Subject: Flash drive for our thin server bays

Hello,

We build database servers and need a hot-swap E3.S NVMe solid state drive with 3.2 TB usable, for mixed reading and writing. We expect to buy 200,000 a year.

It has to follow SFF-TA-1008, E3.S 1T: 76 mm wide, 7.5 mm thick (both ±0.25) and 112.75 mm long overall. At the rear, a 1.57 mm card edge to SFF-TA-1002 size 1C enters our backplane. It has 56 contacts at 0.6 mm pitch, with contact 1 lying 19.5 mm from the right side seen from the front. The socket needs the last 5.5 mm of length to itself and pushes back with about 31 N.

Our latch carrier screws to four M3 holes at mid-height: two in the front end, 35.1 mm left and 33.3 mm right of the middle, and one in each side, 99 mm from the front. Please give us at least 4 mm of thread. Springs in the bay earth the drive through both side faces.

The drive may draw 25 W at 12 V. Each bay is 76 by 9.3 mm, and air reaches its front at 3 m/s and 35 °C. The flash must stay below 70 °C. A thumb push of 40 N on either large face must do no damage. The limit on mass is 120 g.

With the drive plugged in, our staff must see two status lights and read the serial number from the front. Our repair bench needs a service contact that it can reach without opening the case. The case should be black, apart from contact faces.

Everything except the electronics, including assembly, should cost about 6 dollars. The maker does metal housings and electronics assembly. Its tools must open along one line, without side-moving parts, and there is no labour for hand fitting.

Regards,
Server hardware purchasing

---

## What the bay leaves to decide

The standard fixes the outline, the tab and the carrier holes. What remains is how to fit chips, heat paths and screws into 7.5 mm, and how to take three loads:

- **Plugging in:** 31 N on the tab, which lies 10.4 mm right of the middle. It must reach the carrier's threads without loading solder joints.
- **Heat:** 25 W. The bay passes 0.076 × 0.0093 × 3 = 2.1 l/s, so the air warms by 25 / (1.2 × 1005 × 0.0021) ≈ 10 K. The difficulty is getting heat from the chips to that air.
- **Handling:** 40 N from a thumb on a thin face.

## Choosing the layout

| Question | Options | Decision |
|---|---|---|
| Body | Two pressed shells; milled from solid; cast tray with a thin cover | Cast tray. Sheet can't hold 4 mm of M3 thread in its edge. Milling from a 76 × 106 × 6.8 block cuts away about 70% of it, 200,000 times a year, against a 6 dollar aim. |
| Casting metal | Zinc; aluminium | Aluminium. The base weighs roughly 43 g; zinc, 2.4 times as dense, would bring the drive to about 150 g. |
| Flash | Eight packages on top; four on each face | Four on each face. A second row on top takes 20.5 of the 41 mm left for power parts at the front. |
| Air | Closed case; open ends | Open ends. The gap between drives is 76 × 1.8 = 137 mm²; an inlet of about 59 mm² through the case adds some 40%. |
| Heat path | Sheet pads; filler dispensed wet | Filler. At 0.08 MPa, sheet pads over 1,430 mm² would push the cover up with about 115 N. |

Eight 512 GB packages give 4.1 TB raw, 28% more than the usable 3.2 TB. The lower row is staggered 14 mm toward the front, so each package has vias of its own.

## Spending 7.5 mm

Through the flash, from below: floor 1.35 (0.15 of it the rating label's recess), filler 0.6, package 1, board 1.57, package 1, filler 1.48, cover 0.5. The sum is 7.5.

The controller is 1.65 high and leaves 0.83 for filler above it. Below it, a pedestal rises to 1.9 and shortens the gap under the board from 1.6 to 1.05. That pad has a 12.5 square window for the capacitors under the controller.

An upper flash bead is 9 × 18. At 6 W/m K, 1.2 W drops 1.2 × 0.00148 / (6 × 0.000162) = 1.8 K across it. The narrow beads leave lanes of 7.5 for air. Where the two rows overlap, about 69 mm² stays free above the board and 37 below, more than the inlet.

## Holding the tab against the socket

A post of 2.9 in a 3.0 hole near the tab places the board within 0.05 mm. A second post, 80 mm forward, sits in a slot 3 wide and 3.6 long, so it stops the board turning without fighting the first.

Four M2 screws clamp the board to bosses. At 0.15 N m each gives about 0.15 / (0.2 × 0.002) = 375 N; with friction of 0.15 the four hold some 225 N against 31 N. If the clamp relaxes, the rear post carries the push at 31 / (2.9 × 1.57) ≈ 7 MPa of bearing pressure.

The force then passes through the base to the carrier holes. Corner lugs hold these, with 4.7 mm of full thread behind each countersink. The board narrows from 70.8 to 60.4 at its ends and clears the lugs and side walls by nearly 0.4.

## Closing the top without standing proud

A 0.6 head on a flat cover would reach 8.1. The cover therefore has four pressed seats at 6.8, which put the heads at 7.4. The seats rest on milled lands at 6.3, and the skirt meets a ledge at the same height.

The three posts end 0.1 to 0.2 below the cover and prop it under a thumb. The third passes through a clear 3.6 hole and only props.

## The two ends

The tools open along the thickness, so every opening runs to an upper or lower edge. The front has an opening 15.8 wide, with a service tongue of the board inside it, 0.6 behind the end faces. Two notches in the lower edge let the status lights show. The serial label sits on the wall above them, behind the faces that meet the carrier.

The rear wall has eight vents and a gap of 19 for the tab. The bars between vents are 1.1 wide at the top and carry the skirt. The case ends at 106.2, which leaves 6.55 of tab clear.

## Materials and processes

| Piece | Material | Process | What it asks of the shape |
|---|---|---|---|
| Base | Aluminium A380 | Die-cast, coated black, then milled, drilled, tapped, washed and passivated | Draft 2° outside and 4° in the room; 0.5 of stock on the sides at the top |
| Cover | Aluminium 5052-H32 | Blanked, formed, trimmed and pierced, coated black | One thickness, sloped seat walls, slits beside the lip |
| Board | FR4, 14 layers | Laminated, routed, bevelled; parts soldered on both faces | Rounded inside corners, a 20° lead-in on the tab |
| Thermal pads | Silicone gap filler | Dispensed and cured in place | Room beside each pad for surplus |
| Labels | PET film | Die-cut | Rounded corners, flat seats |

Milling after coating leaves the side faces, end pads, ledge and bosses bare, so the same cuts give both accurate size and earth contact.

The chips, filler and screws are bought. All eight screws are one type, a black M2 × 4 with a thin head and locking patch. They engage 2.4 mm in the board bosses and 3.5 mm under the cover.

## Assembly from above

1. Solder the chips to both faces of the board.
2. Dispense the five lower pads into the base.
3. Lower the board over the posts and drive four screws.
4. Dispense the six upper pads.
5. Press the cover home with a flat platen, drive four screws and let the filler cure under the platen.
6. Apply both labels.

The wet filler takes up the tolerances, so nothing is fitted by hand.

## Check against the brief

The change asked for under thumb push is still missing from the model below; it must be made before its release.

| Target | Verdict |
|---|---|
| 3.2 TB usable | Met: 4.1 TB raw |
| 76 × 7.5 × 112.75 | Met as drawn, with screw heads 0.1 below the top; for the ±0.25 on thickness, the tolerances of casting, ledge and cover must still be added up |
| 1C tab, last 5.5 mm clear | Met: 6.55 clear, and contact 1 lies 38 − 10.4 − 8.1 = 19.5 from the right side |
| 31 N from the socket | Met by the sums above for clamp and post |
| M3 holes, 4 mm of thread | Met: 4.7 at all four |
| Earth through both sides | Met: both side faces are bare |
| 25 W at 12 V | Controller, flash and DRAM take 8 + 9.6 + 1.8 = 19.4 W, leaving 5.6 for the rest; to be tested |
| Flash below 70 °C | To be tested; estimate 62 °C |
| 40 N thumb push | Missed. The thin cover may touch the tallest power parts under a hard thumb push, so these must be chosen low enough to clear it at 40 N. How far it dips and whether it stays dented have to be worked out first, and lower coils may cost more or run warmer. A push on the floor isn't shown either: it reaches the lower flash through the cured filler, and the load on the solder joints has to be calculated |
| 120 g | 90 g without the power parts and lights; met if these, once chosen, weigh under 30 g |
| Lights, serial number, service contact | Notches, label and tongue are all at the front; the view past the carrier and the reach to the tongue's contacts are to be tested |
| Black case | Met for base, cover and screws, apart from the milled contact faces; the labels are white. Nickel screws would leave four bright heads on the cover; the black finish may cost slightly more |
| 6 dollars | Not costed; casting, a pressed cover and one screw type serve it, but pieces, filler and assembly must be priced before release |
| Straight-opening tools, no hand fitting | Met |

Weak spots that stay open:

- The power parts and the status lights aren't modelled. They must be placed on the board, and their heights checked, before release.
- With less air the controller must slow the drive. At 2 m/s I estimate parts about 7 K hotter.
- If an upper flash gap is 0.4 wider, the same dose covers less area and the drop grows to about 3 K.
- Nothing seals the case. The front opening and the tab gap, about 16 and 19 wide, also weaken the electrical screen, so emissions need a test.

design.py (build123d, millimetres) builds the pieces and their assembly, and ends with product, the parts list, where each made piece names the folder of its shop programs. Its other words: bodies: what moves as one, the first standing still; joins: how the copies of a body hold; order: each copy with the way it comes from, and how far; show: about six seconds of the product at work; part_of: the larger machine; in_place: wound, tied or threaded where it sits; yearly: how many are made in a year; spec: the ratings, loads, sizes and flows of such a product; tools: tool points with their payload.

FILE: design.py
"""E3.S NVMe solid state drive: die-cast base, pressed cover, one board with a 1C contact tab."""
from math import radians, tan

from build123d import *


# Outline to SFF-TA-1008, E3.S 1T. x = 0 is the middle, y = 0 the end pads; the length runs to the tab's edge.
WIDTH, LENGTH, HEIGHT = 76, 112.75, 7.5
CASE_L = 106.2
SIDES = (-1, 1)

# Base
RAIL_H, FLOOR = 6.8, 1.35
WALL = 2  # under the cover's ledge
LEDGE_Z = 6.3  # the cover's skirt and seats bear on a ledge and four lands of bare metal
DRAFT_OUT, DRAFT_IN, INNER_R, ROOM_R, COVER_PLAY = 2, 4, 0.8, 1.3, 0.3
STOCK, BOSS_STOCK = 0.5, 0.3  # on the milled faces of the casting
CORNER, FOOT_CHAMFER = 0.4, 0.5
END_WALL_Y = 0.4  # the end wall stands back from the two pads
PAD_EDGES = (-30.8, 29)
OPENING = (-30.4, -14.6)  # the air's inlet, with the service tongue in it
VENTS, VENT_W, VENT_PITCH = 12, 3.4, 5.2  # the air's outlet in the rear wall; four run together round the tab
VENT_X = [(i - (VENTS - 1) / 2) * VENT_PITCH for i in range(VENTS)]
LIGHT_X, WINDOW_W, WINDOW_H, WINDOW_L = (3.1, 11.1), 3.2, 2.8, 3.8  # notches for the two lights
RELIEFS, RELIEF_T = ((6.3, 16.3), (86, 93)), 0.7  # where the right rail is thinner, beside the seats
LUG_X, LUG_Z = 30.8, 6  # the four corners, which hold the blind carrier holes and the cover's screws
BOSS_D, LAND_D, SPOT_D = 5, 3.7, 5.2
BURR_D, BURR_H = 3.2, 0.35  # cast recesses keep the board screws' burrs off the underside

# Carrier holes, with the thread of SFF-TA-1008: M3 x 0.5
MOUNT_D, MOUNT_Z, MOUNT_SINK = 3, HEIGHT / 2, 3.6
MOUNT_CORE, MOUNT_THREAD_L, MOUNT_DRILL_L = 2.5, 5, 5.8
END_HOLE_X, SIDE_HOLE_Y = (-35.1, 33.3), 99
POCKET, POCKET_X, POCKET_Y = (4.5, 7, 1.3), 34.2, (5, SIDE_HOLE_Y)  # core the lugs out from below

# Screws: M2 x 4 with a thin head, JCIS 10-70 No. 0 type 2
SCREW_D, SCREW_L, HEAD_D, HEAD_H = 2, 4, 3.5, 0.6
BOARD_HOLE, COVER_HOLE = 2.2, 2.4  # ISO 273 fine and medium
SEAT_X, SEAT_Y = 34.1, (10.7, 92.6)
COVER_SCREWS = [(s * SEAT_X, y) for y in SEAT_Y for s in SIDES]
BOARD_SCREW_X, BOARD_SCREW_Y = 26, (9, 99.5)
BOARD_SCREWS = [(s * BOARD_SCREW_X, y) for y in BOARD_SCREW_Y for s in SIDES]
SCREW_CORE, THREAD_L, DRILL_L = 1.6, 4.6, 5.2  # in the cover's bosses

# Three posts pass through the board and prop the cover. The first locates the tab, the second lines the board up in a slot
POSTS = [(-3.5, 99), (-10.4, 19), (10.4, 19)]
POST_D, POST_ROOT_D, POST_TIP_D = 2.9, 3.7, 2.3  # milled where the board lies; the cast taper above leads it in
POST_HOLES = [(3, 3), (3, 3.6), (3.6, 3.6)]

# Cover
SHEET, BEND_R, COVER_W, COVER_R = 0.5, 1, 73, 1.5
COVER_FRONT, COVER_REAR, EAR_Y = 2, 105.9, 1
SEAT_R, SEAT_DRAFT, SEAT_BEND_R, STEP_DRAFT = 3.1, 25, 0.3, 45
SEAT_Z = LEDGE_Z + SHEET
BAY_X, BAY_Y = 33, 86.2  # the rear right seat runs on along the edge
PANEL_X, PANEL_L, PANEL_DROP = 30.4, 28, 0.25  # the middle falls toward the label end
PANEL = Plane((0, 0, HEIGHT - PANEL_DROP), x_dir=(1, 0, 0), z_dir=(0, -PANEL_DROP, PANEL_L))
SCORE_X, SCORE_Y, SCORE_W, SCORE_DEPTH = 25.7, (3, 12.7), 0.2, 0.12
LIP_X, LIP_Y, LIP_Z, SLIT_W, SLIT_L = (-30, -16), 0.4, 5.8, 1, 2.6
TRIM_PLAY = 0.05  # the trim leaves the skirt 0.1 longer than drawn, and the screws spring it onto the base

# The base's rebates (x, y) for the cover's skirt and its two ears
REBATE_X, REBATE_R = COVER_W / 2 + COVER_PLAY, COVER_R + COVER_PLAY
REBATES = [((-REBATE_X, REBATE_X), (COVER_FRONT - COVER_PLAY, LENGTH)),
           *[((s * (PANEL_X - COVER_PLAY), s * REBATE_X), (EAR_Y - COVER_PLAY, SEAT_Y[0])) for s in SIDES]]

# Board. Tab to SFF-TA-1002, size 1C: 2 x 28 fingers, finger 1 lies 19.5 from the side
BOARD_T, BOARD_Z, BOARD_R = 1.57, 2.95, 0.8
BOARD_TOP = BOARD_Z + BOARD_T
BOARD_W, BOARD_END_W, BOARD_Y, WAIST_Y = 70.8, 60.4, (3.2, 103.6), (14, 89.3)
FINGERS, FINGER_PITCH, FINGER_1_X = 28, 0.6, WIDTH / 2 - 19.5
TAB_X, TAB_W, TAB_PLAY = FINGER_1_X - (FINGERS - 1) * FINGER_PITCH / 2, 18.3, 0.35
BEVEL_L, BEVEL_ANGLE = 0.5, 20
TONGUE_X, TONGUE_Y = (-24, -16.3), 0.6  # service tongue

# Chips (width, length, height) and their places
CONTROLLER, CONTROLLER_AT = (21, 21, 1.65), (5.8, 80)
FLASH, FLASH_PITCH = (14, 18, 1), 16.5
FLASH_X = [(i - 1.5) * FLASH_PITCH for i in range(4)]
UPPER_FLASH_Y, LOWER_FLASH_Y = 53.5, 39.5  # staggered, so that each package has vias of its own
DRAM, DRAM_MID, DRAM_PITCH = (7.5, 13, 1.2), (-20, CONTROLLER_AT[1] - 3.6), 9.5  # its rows of balls in line with the controller's
DRAM_AT = [(DRAM_MID[0] + i * DRAM_PITCH, DRAM_MID[1]) for i in (-1, 0, 1)]

# Thermal pads (width, length, thickness). They are formed in place, so each is as thick as its gap
CEILING, PEDESTAL_Z = HEIGHT - SHEET, 1.9
CONTROLLER_PAD = (*CONTROLLER[:2], CEILING - BOARD_TOP - CONTROLLER[2])
BOARD_PAD, PAD_WINDOW = (*CONTROLLER[:2], BOARD_Z - PEDESTAL_Z), 12.5  # under the controller, round its capacitors
UPPER_FLASH_PAD = (9, FLASH[1], CEILING - BOARD_TOP - FLASH[2])  # one bead a package, with lanes for the air between them
LOWER_FLASH_PAD = (*UPPER_FLASH_PAD[:2], BOARD_Z - FLASH[2] - FLOOR)
DRAM_PAD = (2 * DRAM_PITCH + DRAM[0], DRAM[1], CEILING - BOARD_TOP - DRAM[2])
PAD_R = 1

# Labels (width, length, thickness)
SERIAL_LABEL, SERIAL_X, SERIAL_Z, LABEL_R = (39.4, 3, 0.1), 7.4, 4.8, 0.7
RATING_LABEL, RATING_Y, RECESS = (50, 60, 0.1), 44, 0.15

ON_FLOOR = (Align.CENTER, Align.CENTER, Align.MIN)


def span(xs, ys, radius=0):
    """A rectangle between two x and two y."""
    (x0, x1), (y0, y1) = sorted(xs), sorted(ys)
    face = Face(Wire.make_polygon([(x0, y0), (x1, y0), (x1, y1), (x0, y1)]))
    return face.fillet_2d(radius, face.vertices()) if radius else face


def across(width, middle=0):
    return middle - width / 2, middle + width / 2


def corners(wire):
    """The vertices at which an outline isn't smooth."""
    edges = wire.order_edges()
    return [b.vertices().sort_by_distance(b @ 0)[0] for a, b in zip(edges, edges[1:] + edges[:1]) if (a % 1).get_angle(b % 0) > 1]


def base_outside():
    """The base's outside as cast, with stock on the sides and end pads."""
    with BuildPart() as outside:
        with BuildSketch(Plane.XY.offset(RAIL_H)) as plan:
            add(span(across(WIDTH + 2 * STOCK), (-STOCK, CASE_L)))
            chamfer(plan.vertices().group_by(Axis.Y)[0], CORNER + 2 * STOCK)
            chamfer(plan.vertices().group_by(Axis.Y)[-1], CORNER + STOCK)
            add(span(PAD_EDGES, (-STOCK, END_WALL_Y)), mode=Mode.SUBTRACT)
        extrude(amount=-RAIL_H, taper=DRAFT_OUT)
        chamfer(outside.edges().group_by(Axis.Z)[0], FOOT_CHAMFER)
    return outside.part


def base_windows():
    """What the die leaves open from below: the windows of the two lights, and the recesses for the rating label and the burrs."""
    with BuildPart() as windows:
        with BuildSketch():
            for x in LIGHT_X:
                add(span(across(WINDOW_W, x), (-WINDOW_L, WINDOW_L), INNER_R))
        extrude(amount=WINDOW_H, taper=DRAFT_IN)
        with BuildSketch(), Locations((0, RATING_Y)):
            RectangleRounded(RATING_LABEL[0] + 1, RATING_LABEL[1] + 1, 1)
        extrude(amount=RECESS, taper=30)
        with BuildSketch(), Locations([(s * POCKET_X, y) for s in SIDES for y in POCKET_Y]):
            RectangleRounded(POCKET[0], POCKET[1], ROOM_R)
        extrude(amount=POCKET[2], taper=15)
        with Locations(BOARD_SCREWS):
            Cone(BURR_D / 2, BURR_D / 2 - BURR_H, BURR_H, align=ON_FLOOR)
    return windows.part


def base_room():
    """What the die leaves open from above."""
    inside = span(across(WIDTH - 2 * WALL), (COVER_FRONT + SHEET, CASE_L - WALL), ROOM_R)
    with BuildPart() as room:
        with BuildSketch(Plane.XY.offset(LUG_Z)) as plan:  # round the four lugs
            add(inside)
            for s in SIDES:
                for ys in ((0, SEAT_Y[0] + BOSS_D / 2), (SEAT_Y[1] - BOSS_D / 2, LENGTH)):
                    add(span((s * LUG_X, s * WIDTH), ys), mode=Mode.SUBTRACT)
            fillet(corners(plan.wire()), ROOM_R)
        extrude(amount=FLOOR - LUG_Z, taper=DRAFT_IN)
        fillet(room.edges().group_by(Axis.Z)[0], INNER_R)
        with BuildSketch(Plane.XY.offset(LUG_Z)):  # over the lugs, the breaks in the ledge beside the seats, and the reliefs in the right rail
            add(inside)
            for y in SEAT_Y:
                add(span(across(COVER_W + COVER_PLAY), across(2 * (SEAT_R + INNER_R), y), INNER_R))
            for ys in RELIEFS:
                add(span((SEAT_X, WIDTH / 2 - RELIEF_T), ys, INNER_R))
        extrude(amount=RAIL_H - LUG_Z, taper=-DRAFT_IN)
        with BuildSketch(Plane.XY.offset(FLOOR)):  # opening in the end wall
            add(span(OPENING, (-ROOM_R, BOARD_Y[0] + ROOM_R)))
        extrude(amount=RAIL_H - FLOOR, taper=-DRAFT_OUT)
    return room.part


def base_vents():
    """The notches in the rear wall, and its gap for the tab. The cover's skirt lies on the bars between them."""
    through = BOARD_Y[1] - WALL, LENGTH
    with BuildPart() as vents:
        with BuildSketch(Plane.XY.offset(FLOOR)):
            add(span(across(TAB_W + 2 * TAB_PLAY, TAB_X), through))
            for x in VENT_X:
                add(span(across(VENT_W, x), through))
        extrude(amount=RAIL_H - FLOOR, taper=-DRAFT_IN)
        fillet(vents.edges().group_by(Axis.Z)[0].filter_by(Axis.Y), INNER_R)
    return vents.part


def base_casting():
    """The base as it leaves the die."""
    with BuildPart() as casting:
        add(base_outside())
        add(base_room(), mode=Mode.SUBTRACT)
        add(base_vents(), mode=Mode.SUBTRACT)
        add(base_windows(), mode=Mode.SUBTRACT)
        with BuildSketch(Plane.XY.offset(FLOOR)), Locations(CONTROLLER_AT):  # heat pedestal
            RectangleRounded(BOARD_PAD[0] + 2, BOARD_PAD[1] + 2, 2)
        extrude(amount=PEDESTAL_Z - FLOOR, taper=30)
        with Locations([(x, y, FLOOR) for x, y in BOARD_SCREWS + POSTS]):  # the board's bosses
            Cone(BOSS_D / 2 + 0.3, BOSS_D / 2, BOARD_Z + BOSS_STOCK - FLOOR, align=ON_FLOOR)
        with Locations([(x, y, BOARD_Z) for x, y in POSTS]):
            Cone(POST_ROOT_D / 2, POST_TIP_D / 2, RAIL_H - BOARD_Z, align=ON_FLOOR)
        with Locations([(x, y, LUG_Z) for x, y in COVER_SCREWS]):
            Cone(LAND_D / 2 + 0.1, LAND_D / 2, LEDGE_Z + BOSS_STOCK - LUG_Z, align=ON_FLOOR)
    return casting.part


def make_base():
    """The casting with its sides, end pads, ledge and bosses milled bare, so that they earth the case."""
    with BuildPart() as base:
        add(base_casting())
        Box(WIDTH, LENGTH, HEIGHT, align=(Align.CENTER, Align.MIN, Align.MIN), mode=Mode.INTERSECT)
        for xs, ys in REBATES:
            with BuildSketch(Plane.XY.offset(LEDGE_Z)):
                add(span(xs, ys, REBATE_R))
                with Locations(POSTS):
                    Circle(SPOT_D / 2, mode=Mode.SUBTRACT)
            extrude(amount=HEIGHT, mode=Mode.SUBTRACT)
        with BuildSketch(Plane.XY.offset(BOARD_Z)):  # the board's seats
            with Locations(BOARD_SCREWS + POSTS):
                Circle(SPOT_D / 2)
            with Locations(POSTS):
                Circle(POST_D / 2, mode=Mode.SUBTRACT)
        extrude(amount=HEIGHT, mode=Mode.SUBTRACT)
        with Locations([(x, y, LEDGE_Z) for x, y in COVER_SCREWS]):
            Hole(SCREW_D / 2, THREAD_L)
            Hole(SCREW_CORE / 2, DRILL_L)
        with Locations([(x, y, BOARD_Z) for x, y in BOARD_SCREWS]):
            Hole(SCREW_D / 2)
        mouths = [Plane((x, 0, MOUNT_Z), z_dir=(0, -1, 0)) for x in END_HOLE_X]
        mouths += [Plane((s * WIDTH / 2, SIDE_HOLE_Y, MOUNT_Z), z_dir=(s, 0, 0)) for s in SIDES]
        with Locations(mouths):
            CounterSinkHole(MOUNT_D / 2, MOUNT_SINK / 2, MOUNT_THREAD_L, 90)
            Hole(MOUNT_CORE / 2, MOUNT_DRILL_L)
    return base.part


def cover_form(inset, foot):
    """The solid under the cover's upper face (inset 0) or its lower face (inset SHEET), down to z = foot."""
    top, half = HEIGHT - inset, COVER_W / 2 - inset
    shift, step_shift = (inset * tan(radians(45 - draft / 2)) for draft in (SEAT_DRAFT, STEP_DRAFT))  # of sloped walls, between the faces
    with BuildPart() as seated:  # an oversize slab with the four seats
        with Locations((0, CASE_L / 2, foot)):
            Box(2 * WIDTH, LENGTH, top - foot, align=ON_FLOOR)
        with BuildSketch(Plane.XY.offset(top)) as seats:
            with Locations([(s * (SEAT_X + SEAT_R), y) for s in SIDES for y in SEAT_Y]):
                SlotCenterToCenter(2 * SEAT_R, 2 * (SEAT_R + shift))
            add(span((BAY_X - shift, SEAT_X + 2 * SEAT_R), (BAY_Y - shift, SEAT_Y[1]), COVER_R + shift))
            fillet([v for wire in seats.wires() for v in corners(wire)], BEND_R - shift)
        extrude(amount=SEAT_Z - HEIGHT, taper=SEAT_DRAFT, mode=Mode.SUBTRACT)
        fillet(seated.edges().filter_by_position(Axis.Z, SEAT_Z - inset - 0.01, SEAT_Z - inset + 0.01), SEAT_BEND_R + inset)
        fillet([e for wire in seated.faces().sort_by(Axis.Z)[-1].inner_wires() for e in wire.edges()], SEAT_BEND_R + SHEET - inset)
    pans = [((-half, half), (COVER_FRONT + inset, COVER_REAR - inset), COVER_R - inset),
            *[((s * (PANEL_X + inset), s * half), (EAR_Y + inset, SEAT_Y[0]), COVER_R - inset) for s in SIDES],
            ((LIP_X[0] - SLIT_W + inset, LIP_X[1] + SLIT_W - inset), (LIP_Y + inset, SEAT_Y[0]), 0)]
    with BuildPart() as form:
        for xs, ys, radius in pans:  # the main pan, its two ears and the lip
            with BuildPart() as pan:
                extrude(span(xs, ys, radius).moved(Pos(Z=foot)), top - foot)
                fillet(pan.edges().group_by(Axis.Z)[-1], BEND_R - inset)
        add(seated.part, mode=Mode.INTERSECT)
        with BuildSketch(PANEL.offset(-inset)):
            Rectangle(2 * (PANEL_X - PANEL_DROP + step_shift), 3 * PANEL_L)
        extrude(amount=1, taper=-STEP_DRAFT, mode=Mode.SUBTRACT)
    return form.part


def make_cover():
    with BuildPart() as cover:
        add(cover_form(0, LIP_Z))
        add(cover_form(SHEET, LIP_Z), mode=Mode.SUBTRACT)
        with BuildSketch() as skirt:  # it is trimmed all round, but for the lip
            add(span(across(WIDTH), (0, LENGTH)))
            add(span(LIP_X, (0, COVER_FRONT)), mode=Mode.SUBTRACT)
        extrude(amount=LEDGE_Z, mode=Mode.SUBTRACT)
        with BuildSketch():  # and a little shorter between the seats
            add(skirt.sketch)
            for y in SEAT_Y:
                add(span(across(WIDTH), across(2 * SEAT_R, y)), mode=Mode.SUBTRACT)
            add(span((SEAT_X - SEAT_R, WIDTH), (BAY_Y, SEAT_Y[1])), mode=Mode.SUBTRACT)
        extrude(amount=LEDGE_Z + TRIM_PLAY, mode=Mode.SUBTRACT)
        with BuildSketch():  # relief slits beside the lip, and screw holes
            with Locations((LIP_X[0] - SLIT_W / 2, 0), (LIP_X[1] + SLIT_W / 2, 0)):
                SlotOverall(2 * SLIT_L, SLIT_W, rotation=90)
            with Locations(COVER_SCREWS):
                Circle(COVER_HOLE / 2)
        extrude(amount=HEIGHT, mode=Mode.SUBTRACT)
        add(score_lines(), mode=Mode.SUBTRACT)
    return cover.part


def score_lines():
    """Two short marks, coined into the falling middle of the cover."""
    with BuildPart() as lines:
        with BuildSketch(PANEL.offset(-SCORE_DEPTH)):
            for s in SIDES:
                add(span(across(SCORE_W, s * SCORE_X), SCORE_Y))
        extrude(amount=2 * SCORE_DEPTH, taper=-STEP_DRAFT)
    return lines.part


def board_outline():
    with BuildSketch() as outline:
        add(span(across(BOARD_END_W), BOARD_Y))
        add(span(across(BOARD_W), WAIST_Y))
        add(span(across(TAB_W, TAB_X), (BOARD_Y[1], LENGTH)))
        add(span(TONGUE_X, (TONGUE_Y, BOARD_Y[0])))
        fillet(outline.vertices().group_by(Axis.Y)[-1], BEVEL_L)
        fillet(corners(outline.wire()), BOARD_R)
    return outline.face()


def make_board():
    with BuildPart() as board:
        extrude(board_outline(), BOARD_T, dir=(0, 0, 1))
        with Locations(BOARD_SCREWS):
            Hole(BOARD_HOLE / 2)
        with BuildSketch():
            for place, (width, length) in zip(POSTS, POST_HOLES):
                with Locations(place):
                    SlotOverall(length, width, rotation=90) if length > width else Circle(width / 2)
        extrude(amount=BOARD_T, mode=Mode.SUBTRACT)
        rise = BEVEL_L * tan(radians(BEVEL_ANGLE))
        with BuildSketch(Plane.YZ):  # the tab's bevel
            for z, inward in ((0, rise), (BOARD_T, -rise)):
                Polygon((LENGTH - BEVEL_L, z), (LENGTH, z), (LENGTH, z + inward), align=None)
        extrude(amount=WIDTH, mode=Mode.SUBTRACT)
    return board.part


def make_chip(size):
    with BuildPart() as chip:
        Box(*size, align=ON_FLOOR)
    return chip.part


def make_pad(size, radius=PAD_R, window=0):
    """A thermal pad or a label."""
    with BuildPart() as pad:
        with BuildSketch():
            RectangleRounded(size[0], size[1], radius)
            if window:
                RectangleRounded(window, window, radius, mode=Mode.SUBTRACT)
        extrude(amount=size[2])
    return pad.part


def make_screw():
    with BuildPart() as screw:
        Cylinder(HEAD_D / 2, HEAD_H, align=ON_FLOOR)
        fillet(screw.edges().sort_by(Axis.Z)[-1], HEAD_H / 2)
        with Locations((0, 0, -SCREW_L)):
            Cylinder(SCREW_D / 2, SCREW_L, align=ON_FLOOR)
        with BuildSketch(Plane.XZ) as wing:  # cross recess, size 0
            Polygon((-0.9, HEAD_H), (-0.3, -0.3), (0.3, -0.3), (0.9, HEAD_H), align=None)
        for turn in (0, 90):
            extrude(wing.sketch.rotate(Axis.Z, turn), 0.2, both=True, mode=Mode.SUBTRACT)
    return screw.part


if __name__ == "__main__":
    screw, flash, dram = make_screw(), make_chip(FLASH), make_chip(DRAM)
    lower_pad, upper_pad = make_pad(LOWER_FLASH_PAD), make_pad(UPPER_FLASH_PAD)
    serial_y = END_WALL_Y + (RAIL_H - SERIAL_Z) * tan(radians(DRAFT_OUT))
    assembly = Compound(children=[
        Location((0, 0, 0)) * make_base(),  # Base-1
        Location((0, 0, 0)) * make_cover(),  # Cover-1
        Location((0, 0, BOARD_Z)) * make_board(),  # Board-1
        Location((*CONTROLLER_AT, BOARD_TOP)) * make_chip(CONTROLLER),  # Controller-1
        *[Location((x, UPPER_FLASH_Y, BOARD_TOP)) * flash for x in FLASH_X],  # Flash package
        *[Location((x, LOWER_FLASH_Y, BOARD_Z), (180, 0, 0)) * flash for x in FLASH_X],  # Flash package
        *[Location((*at, BOARD_TOP)) * dram for at in DRAM_AT],  # DRAM
        Location((*CONTROLLER_AT, PEDESTAL_Z)) * make_pad(BOARD_PAD, window=PAD_WINDOW),  # Board pad-1
        Location((*CONTROLLER_AT, BOARD_TOP + CONTROLLER[2])) * make_pad(CONTROLLER_PAD),  # Controller pad-1
        *[Location((x, LOWER_FLASH_Y, FLOOR)) * lower_pad for x in FLASH_X],  # Lower flash pad
        *[Location((x, UPPER_FLASH_Y, BOARD_TOP + FLASH[2])) * upper_pad for x in FLASH_X],  # Upper flash pad
        Location((*DRAM_MID, BOARD_TOP + DRAM[2])) * make_pad(DRAM_PAD),  # DRAM pad-1
        *[Location((*at, BOARD_TOP)) * screw for at in BOARD_SCREWS],  # Screw
        *[Location((*at, SEAT_Z)) * screw for at in COVER_SCREWS],  # Screw
        Location((SERIAL_X, serial_y, SERIAL_Z), (90 + DRAFT_OUT, 0, 0)) * make_pad(SERIAL_LABEL, LABEL_R),  # Serial label-1
        Location((0, RATING_Y, RECESS), (0, 180, 0)) * make_pad(RATING_LABEL, LABEL_R),  # Rating label-1
    ])

FLASHES = [f"Flash package-{n}" for n in range(1, 2 * len(FLASH_X) + 1)]
DRAMS = [f"DRAM-{n}" for n in range(1, len(DRAM_AT) + 1)]
CHIPS = ["Controller-1", *FLASHES, *DRAMS]

LOWER_PADS = ["Board pad-1", *[f"Lower flash pad-{n}" for n in range(1, len(FLASH_X) + 1)]]
UPPER_PADS = ["Controller pad-1", *[f"Upper flash pad-{n}" for n in range(1, len(FLASH_X) + 1)], "DRAM pad-1"]

UP, DOWN = [0, 0, 1], [0, 0, -1]
# The pads are dispensed wet, dosed for gaps 0.4 wider than drawn; the beads on the flash are dosed as drawn, so that the lanes stay open.
# A flat platen seats board and cover on their stops, the filler spreads sideways, and it cures in the closed case while the platen holds
# it flat: it is left with no spring force.
PAD = {"bought": "thermal gap filler, two-part silicone, 6 W/m K, dispensed and cured in place", "material": "silicone", "finish": "#9fb0c4 silicone"}
LABEL = {"material": "PET", "finish": "white plastic"}
CHIP = {"material": "epoxy", "finish": "black plastic"}

product = {
    "name": "E3.S NVMe solid state drive, 3.2 TB",
    "yearly": 200000,
    "part_of": "server",
    "pieces": {
        "Base": {"folder": "base", "material": "aluminium A380", "finish": "aluminium", "inside": "black paint"},  # black but for its milled faces
        "Cover": {"folder": "cover", "material": "aluminium 5052-H32", "finish": "#2b2931 paint"},
        "Board": {"folder": "board", "material": "FR4", "finish": "#d99a2e plastic"},  # amber where bare, blue-green under its mask
        "Controller": {"bought": "NVMe controller PCIe 5.0 x4, BGA-625 21 x 21, 8 W", "grams": 1.9, **CHIP},
        "Flash package": {"bought": "TLC NAND flash 512 GB, BGA-152 14 x 18, 1.2 W", "grams": 0.6, **CHIP},
        "DRAM": {"bought": "DDR4 16 Gbit x16, FBGA-96 7.5 x 13, 0.6 W", "grams": 0.25, **CHIP},
        "Controller pad": {"grams": 1.2, **PAD},
        "Board pad": {"grams": 1, **PAD},
        "Lower flash pad": {"grams": 0.3, **PAD},
        "Upper flash pad": {"grams": 0.8, **PAD},
        "DRAM pad": {"grams": 1.4, **PAD},
        "Screw": {"bought": "black thin-head cross-recess screw M2 x 4, JCIS 10-70, with locking patch", "material": "steel", "finish": "black paint", "grams": 0.13,
                  "threads": [{"male": True, "d": SCREW_D, "pitch": 0.4, "from": [0, 0, 0], "to": [0, 0, -SCREW_L]}]},
        "Serial label": {"folder": "serial_label", **LABEL},
        "Rating label": {"folder": "rating_label", **LABEL},
    },
    "bodies": {"drive": ["Base-1"]},
    "joins": [*[[chip, "Board-1", "solder"] for chip in CHIPS],
              *[[pad, "Base-1", "glue"] for pad in LOWER_PADS],  # each pad sticks where it is dispensed
              *[[pad, chip, "glue"] for pad, chip in zip(UPPER_PADS, ("Controller-1", *FLASHES[:4], DRAMS[0]))],
              ["Serial label-1", "Base-1", "glue"], ["Rating label-1", "Base-1", "glue"]],
    "order": [
        {"put": ["Base-1"]},
        {"put": LOWER_PADS, "in_place": "poured", "from": UP, "travel": 10},
        {"group": "loaded board", "steps": [
            {"put": ["Board-1"]},
            {"put": FLASHES[4:], "from": DOWN, "travel": 10},
            {"put": ["Controller-1", *FLASHES[:4], *DRAMS], "from": UP, "travel": 10}]},
        {"put": ["@loaded board"], "from": UP, "travel": 35},
        {"put": [f"Screw-{n}" for n in (1, 2, 3, 4)], "from": UP, "travel": 50},
        {"put": UPPER_PADS, "in_place": "poured", "from": UP, "travel": 60},
        {"put": ["Cover-1"], "from": UP, "travel": 75},
        {"put": [f"Screw-{n}" for n in (5, 6, 7, 8)], "from": UP, "travel": 90},
        {"put": ["Serial label-1"], "from": [0, -1, 0], "travel": 10},
        {"put": ["Rating label-1"], "from": DOWN, "travel": 10},
    ],
    "show": [{"light": True, "seconds": 1.5}, {"light": False, "seconds": 0.5}] * 3,
    "spec": {
        "size": [WIDTH, LENGTH, HEIGHT], "grams": 90, "volts": 12, "watts": 25,
        "mates": [["Base-1", "E3.S"], ["Base-1", "M3"], ["Board-1", "SFF-TA-1002 1C"]],
        "loads": [{"on": "Board-1", "newtons": 1.1 * FINGERS, "way": [0, -1, 0], "at": [TAB_X, LENGTH, HEIGHT / 2]}],  # plugging in
        "swap": {"pull": [0, -1, 0], "grip": "Base-1", "tools": False},  # in service it is gripped and latched by the host's carrier
        # m_s is the speed before a bay of 76 x 9.3: 2.1 l/s, where the rise needs 1.4. At about 160 Pa a third of it runs through the case,
        # from the end opening to the vents, and the rest over cover and floor. From a 35 C inlet the flash stays at about 62 C and the
        # controller at 70 C. With less air the controller slows the drive.
        "air": {"in": [0, -1, 0], "watts": 25, "rise": 15, "m_s": 3},
    },
}
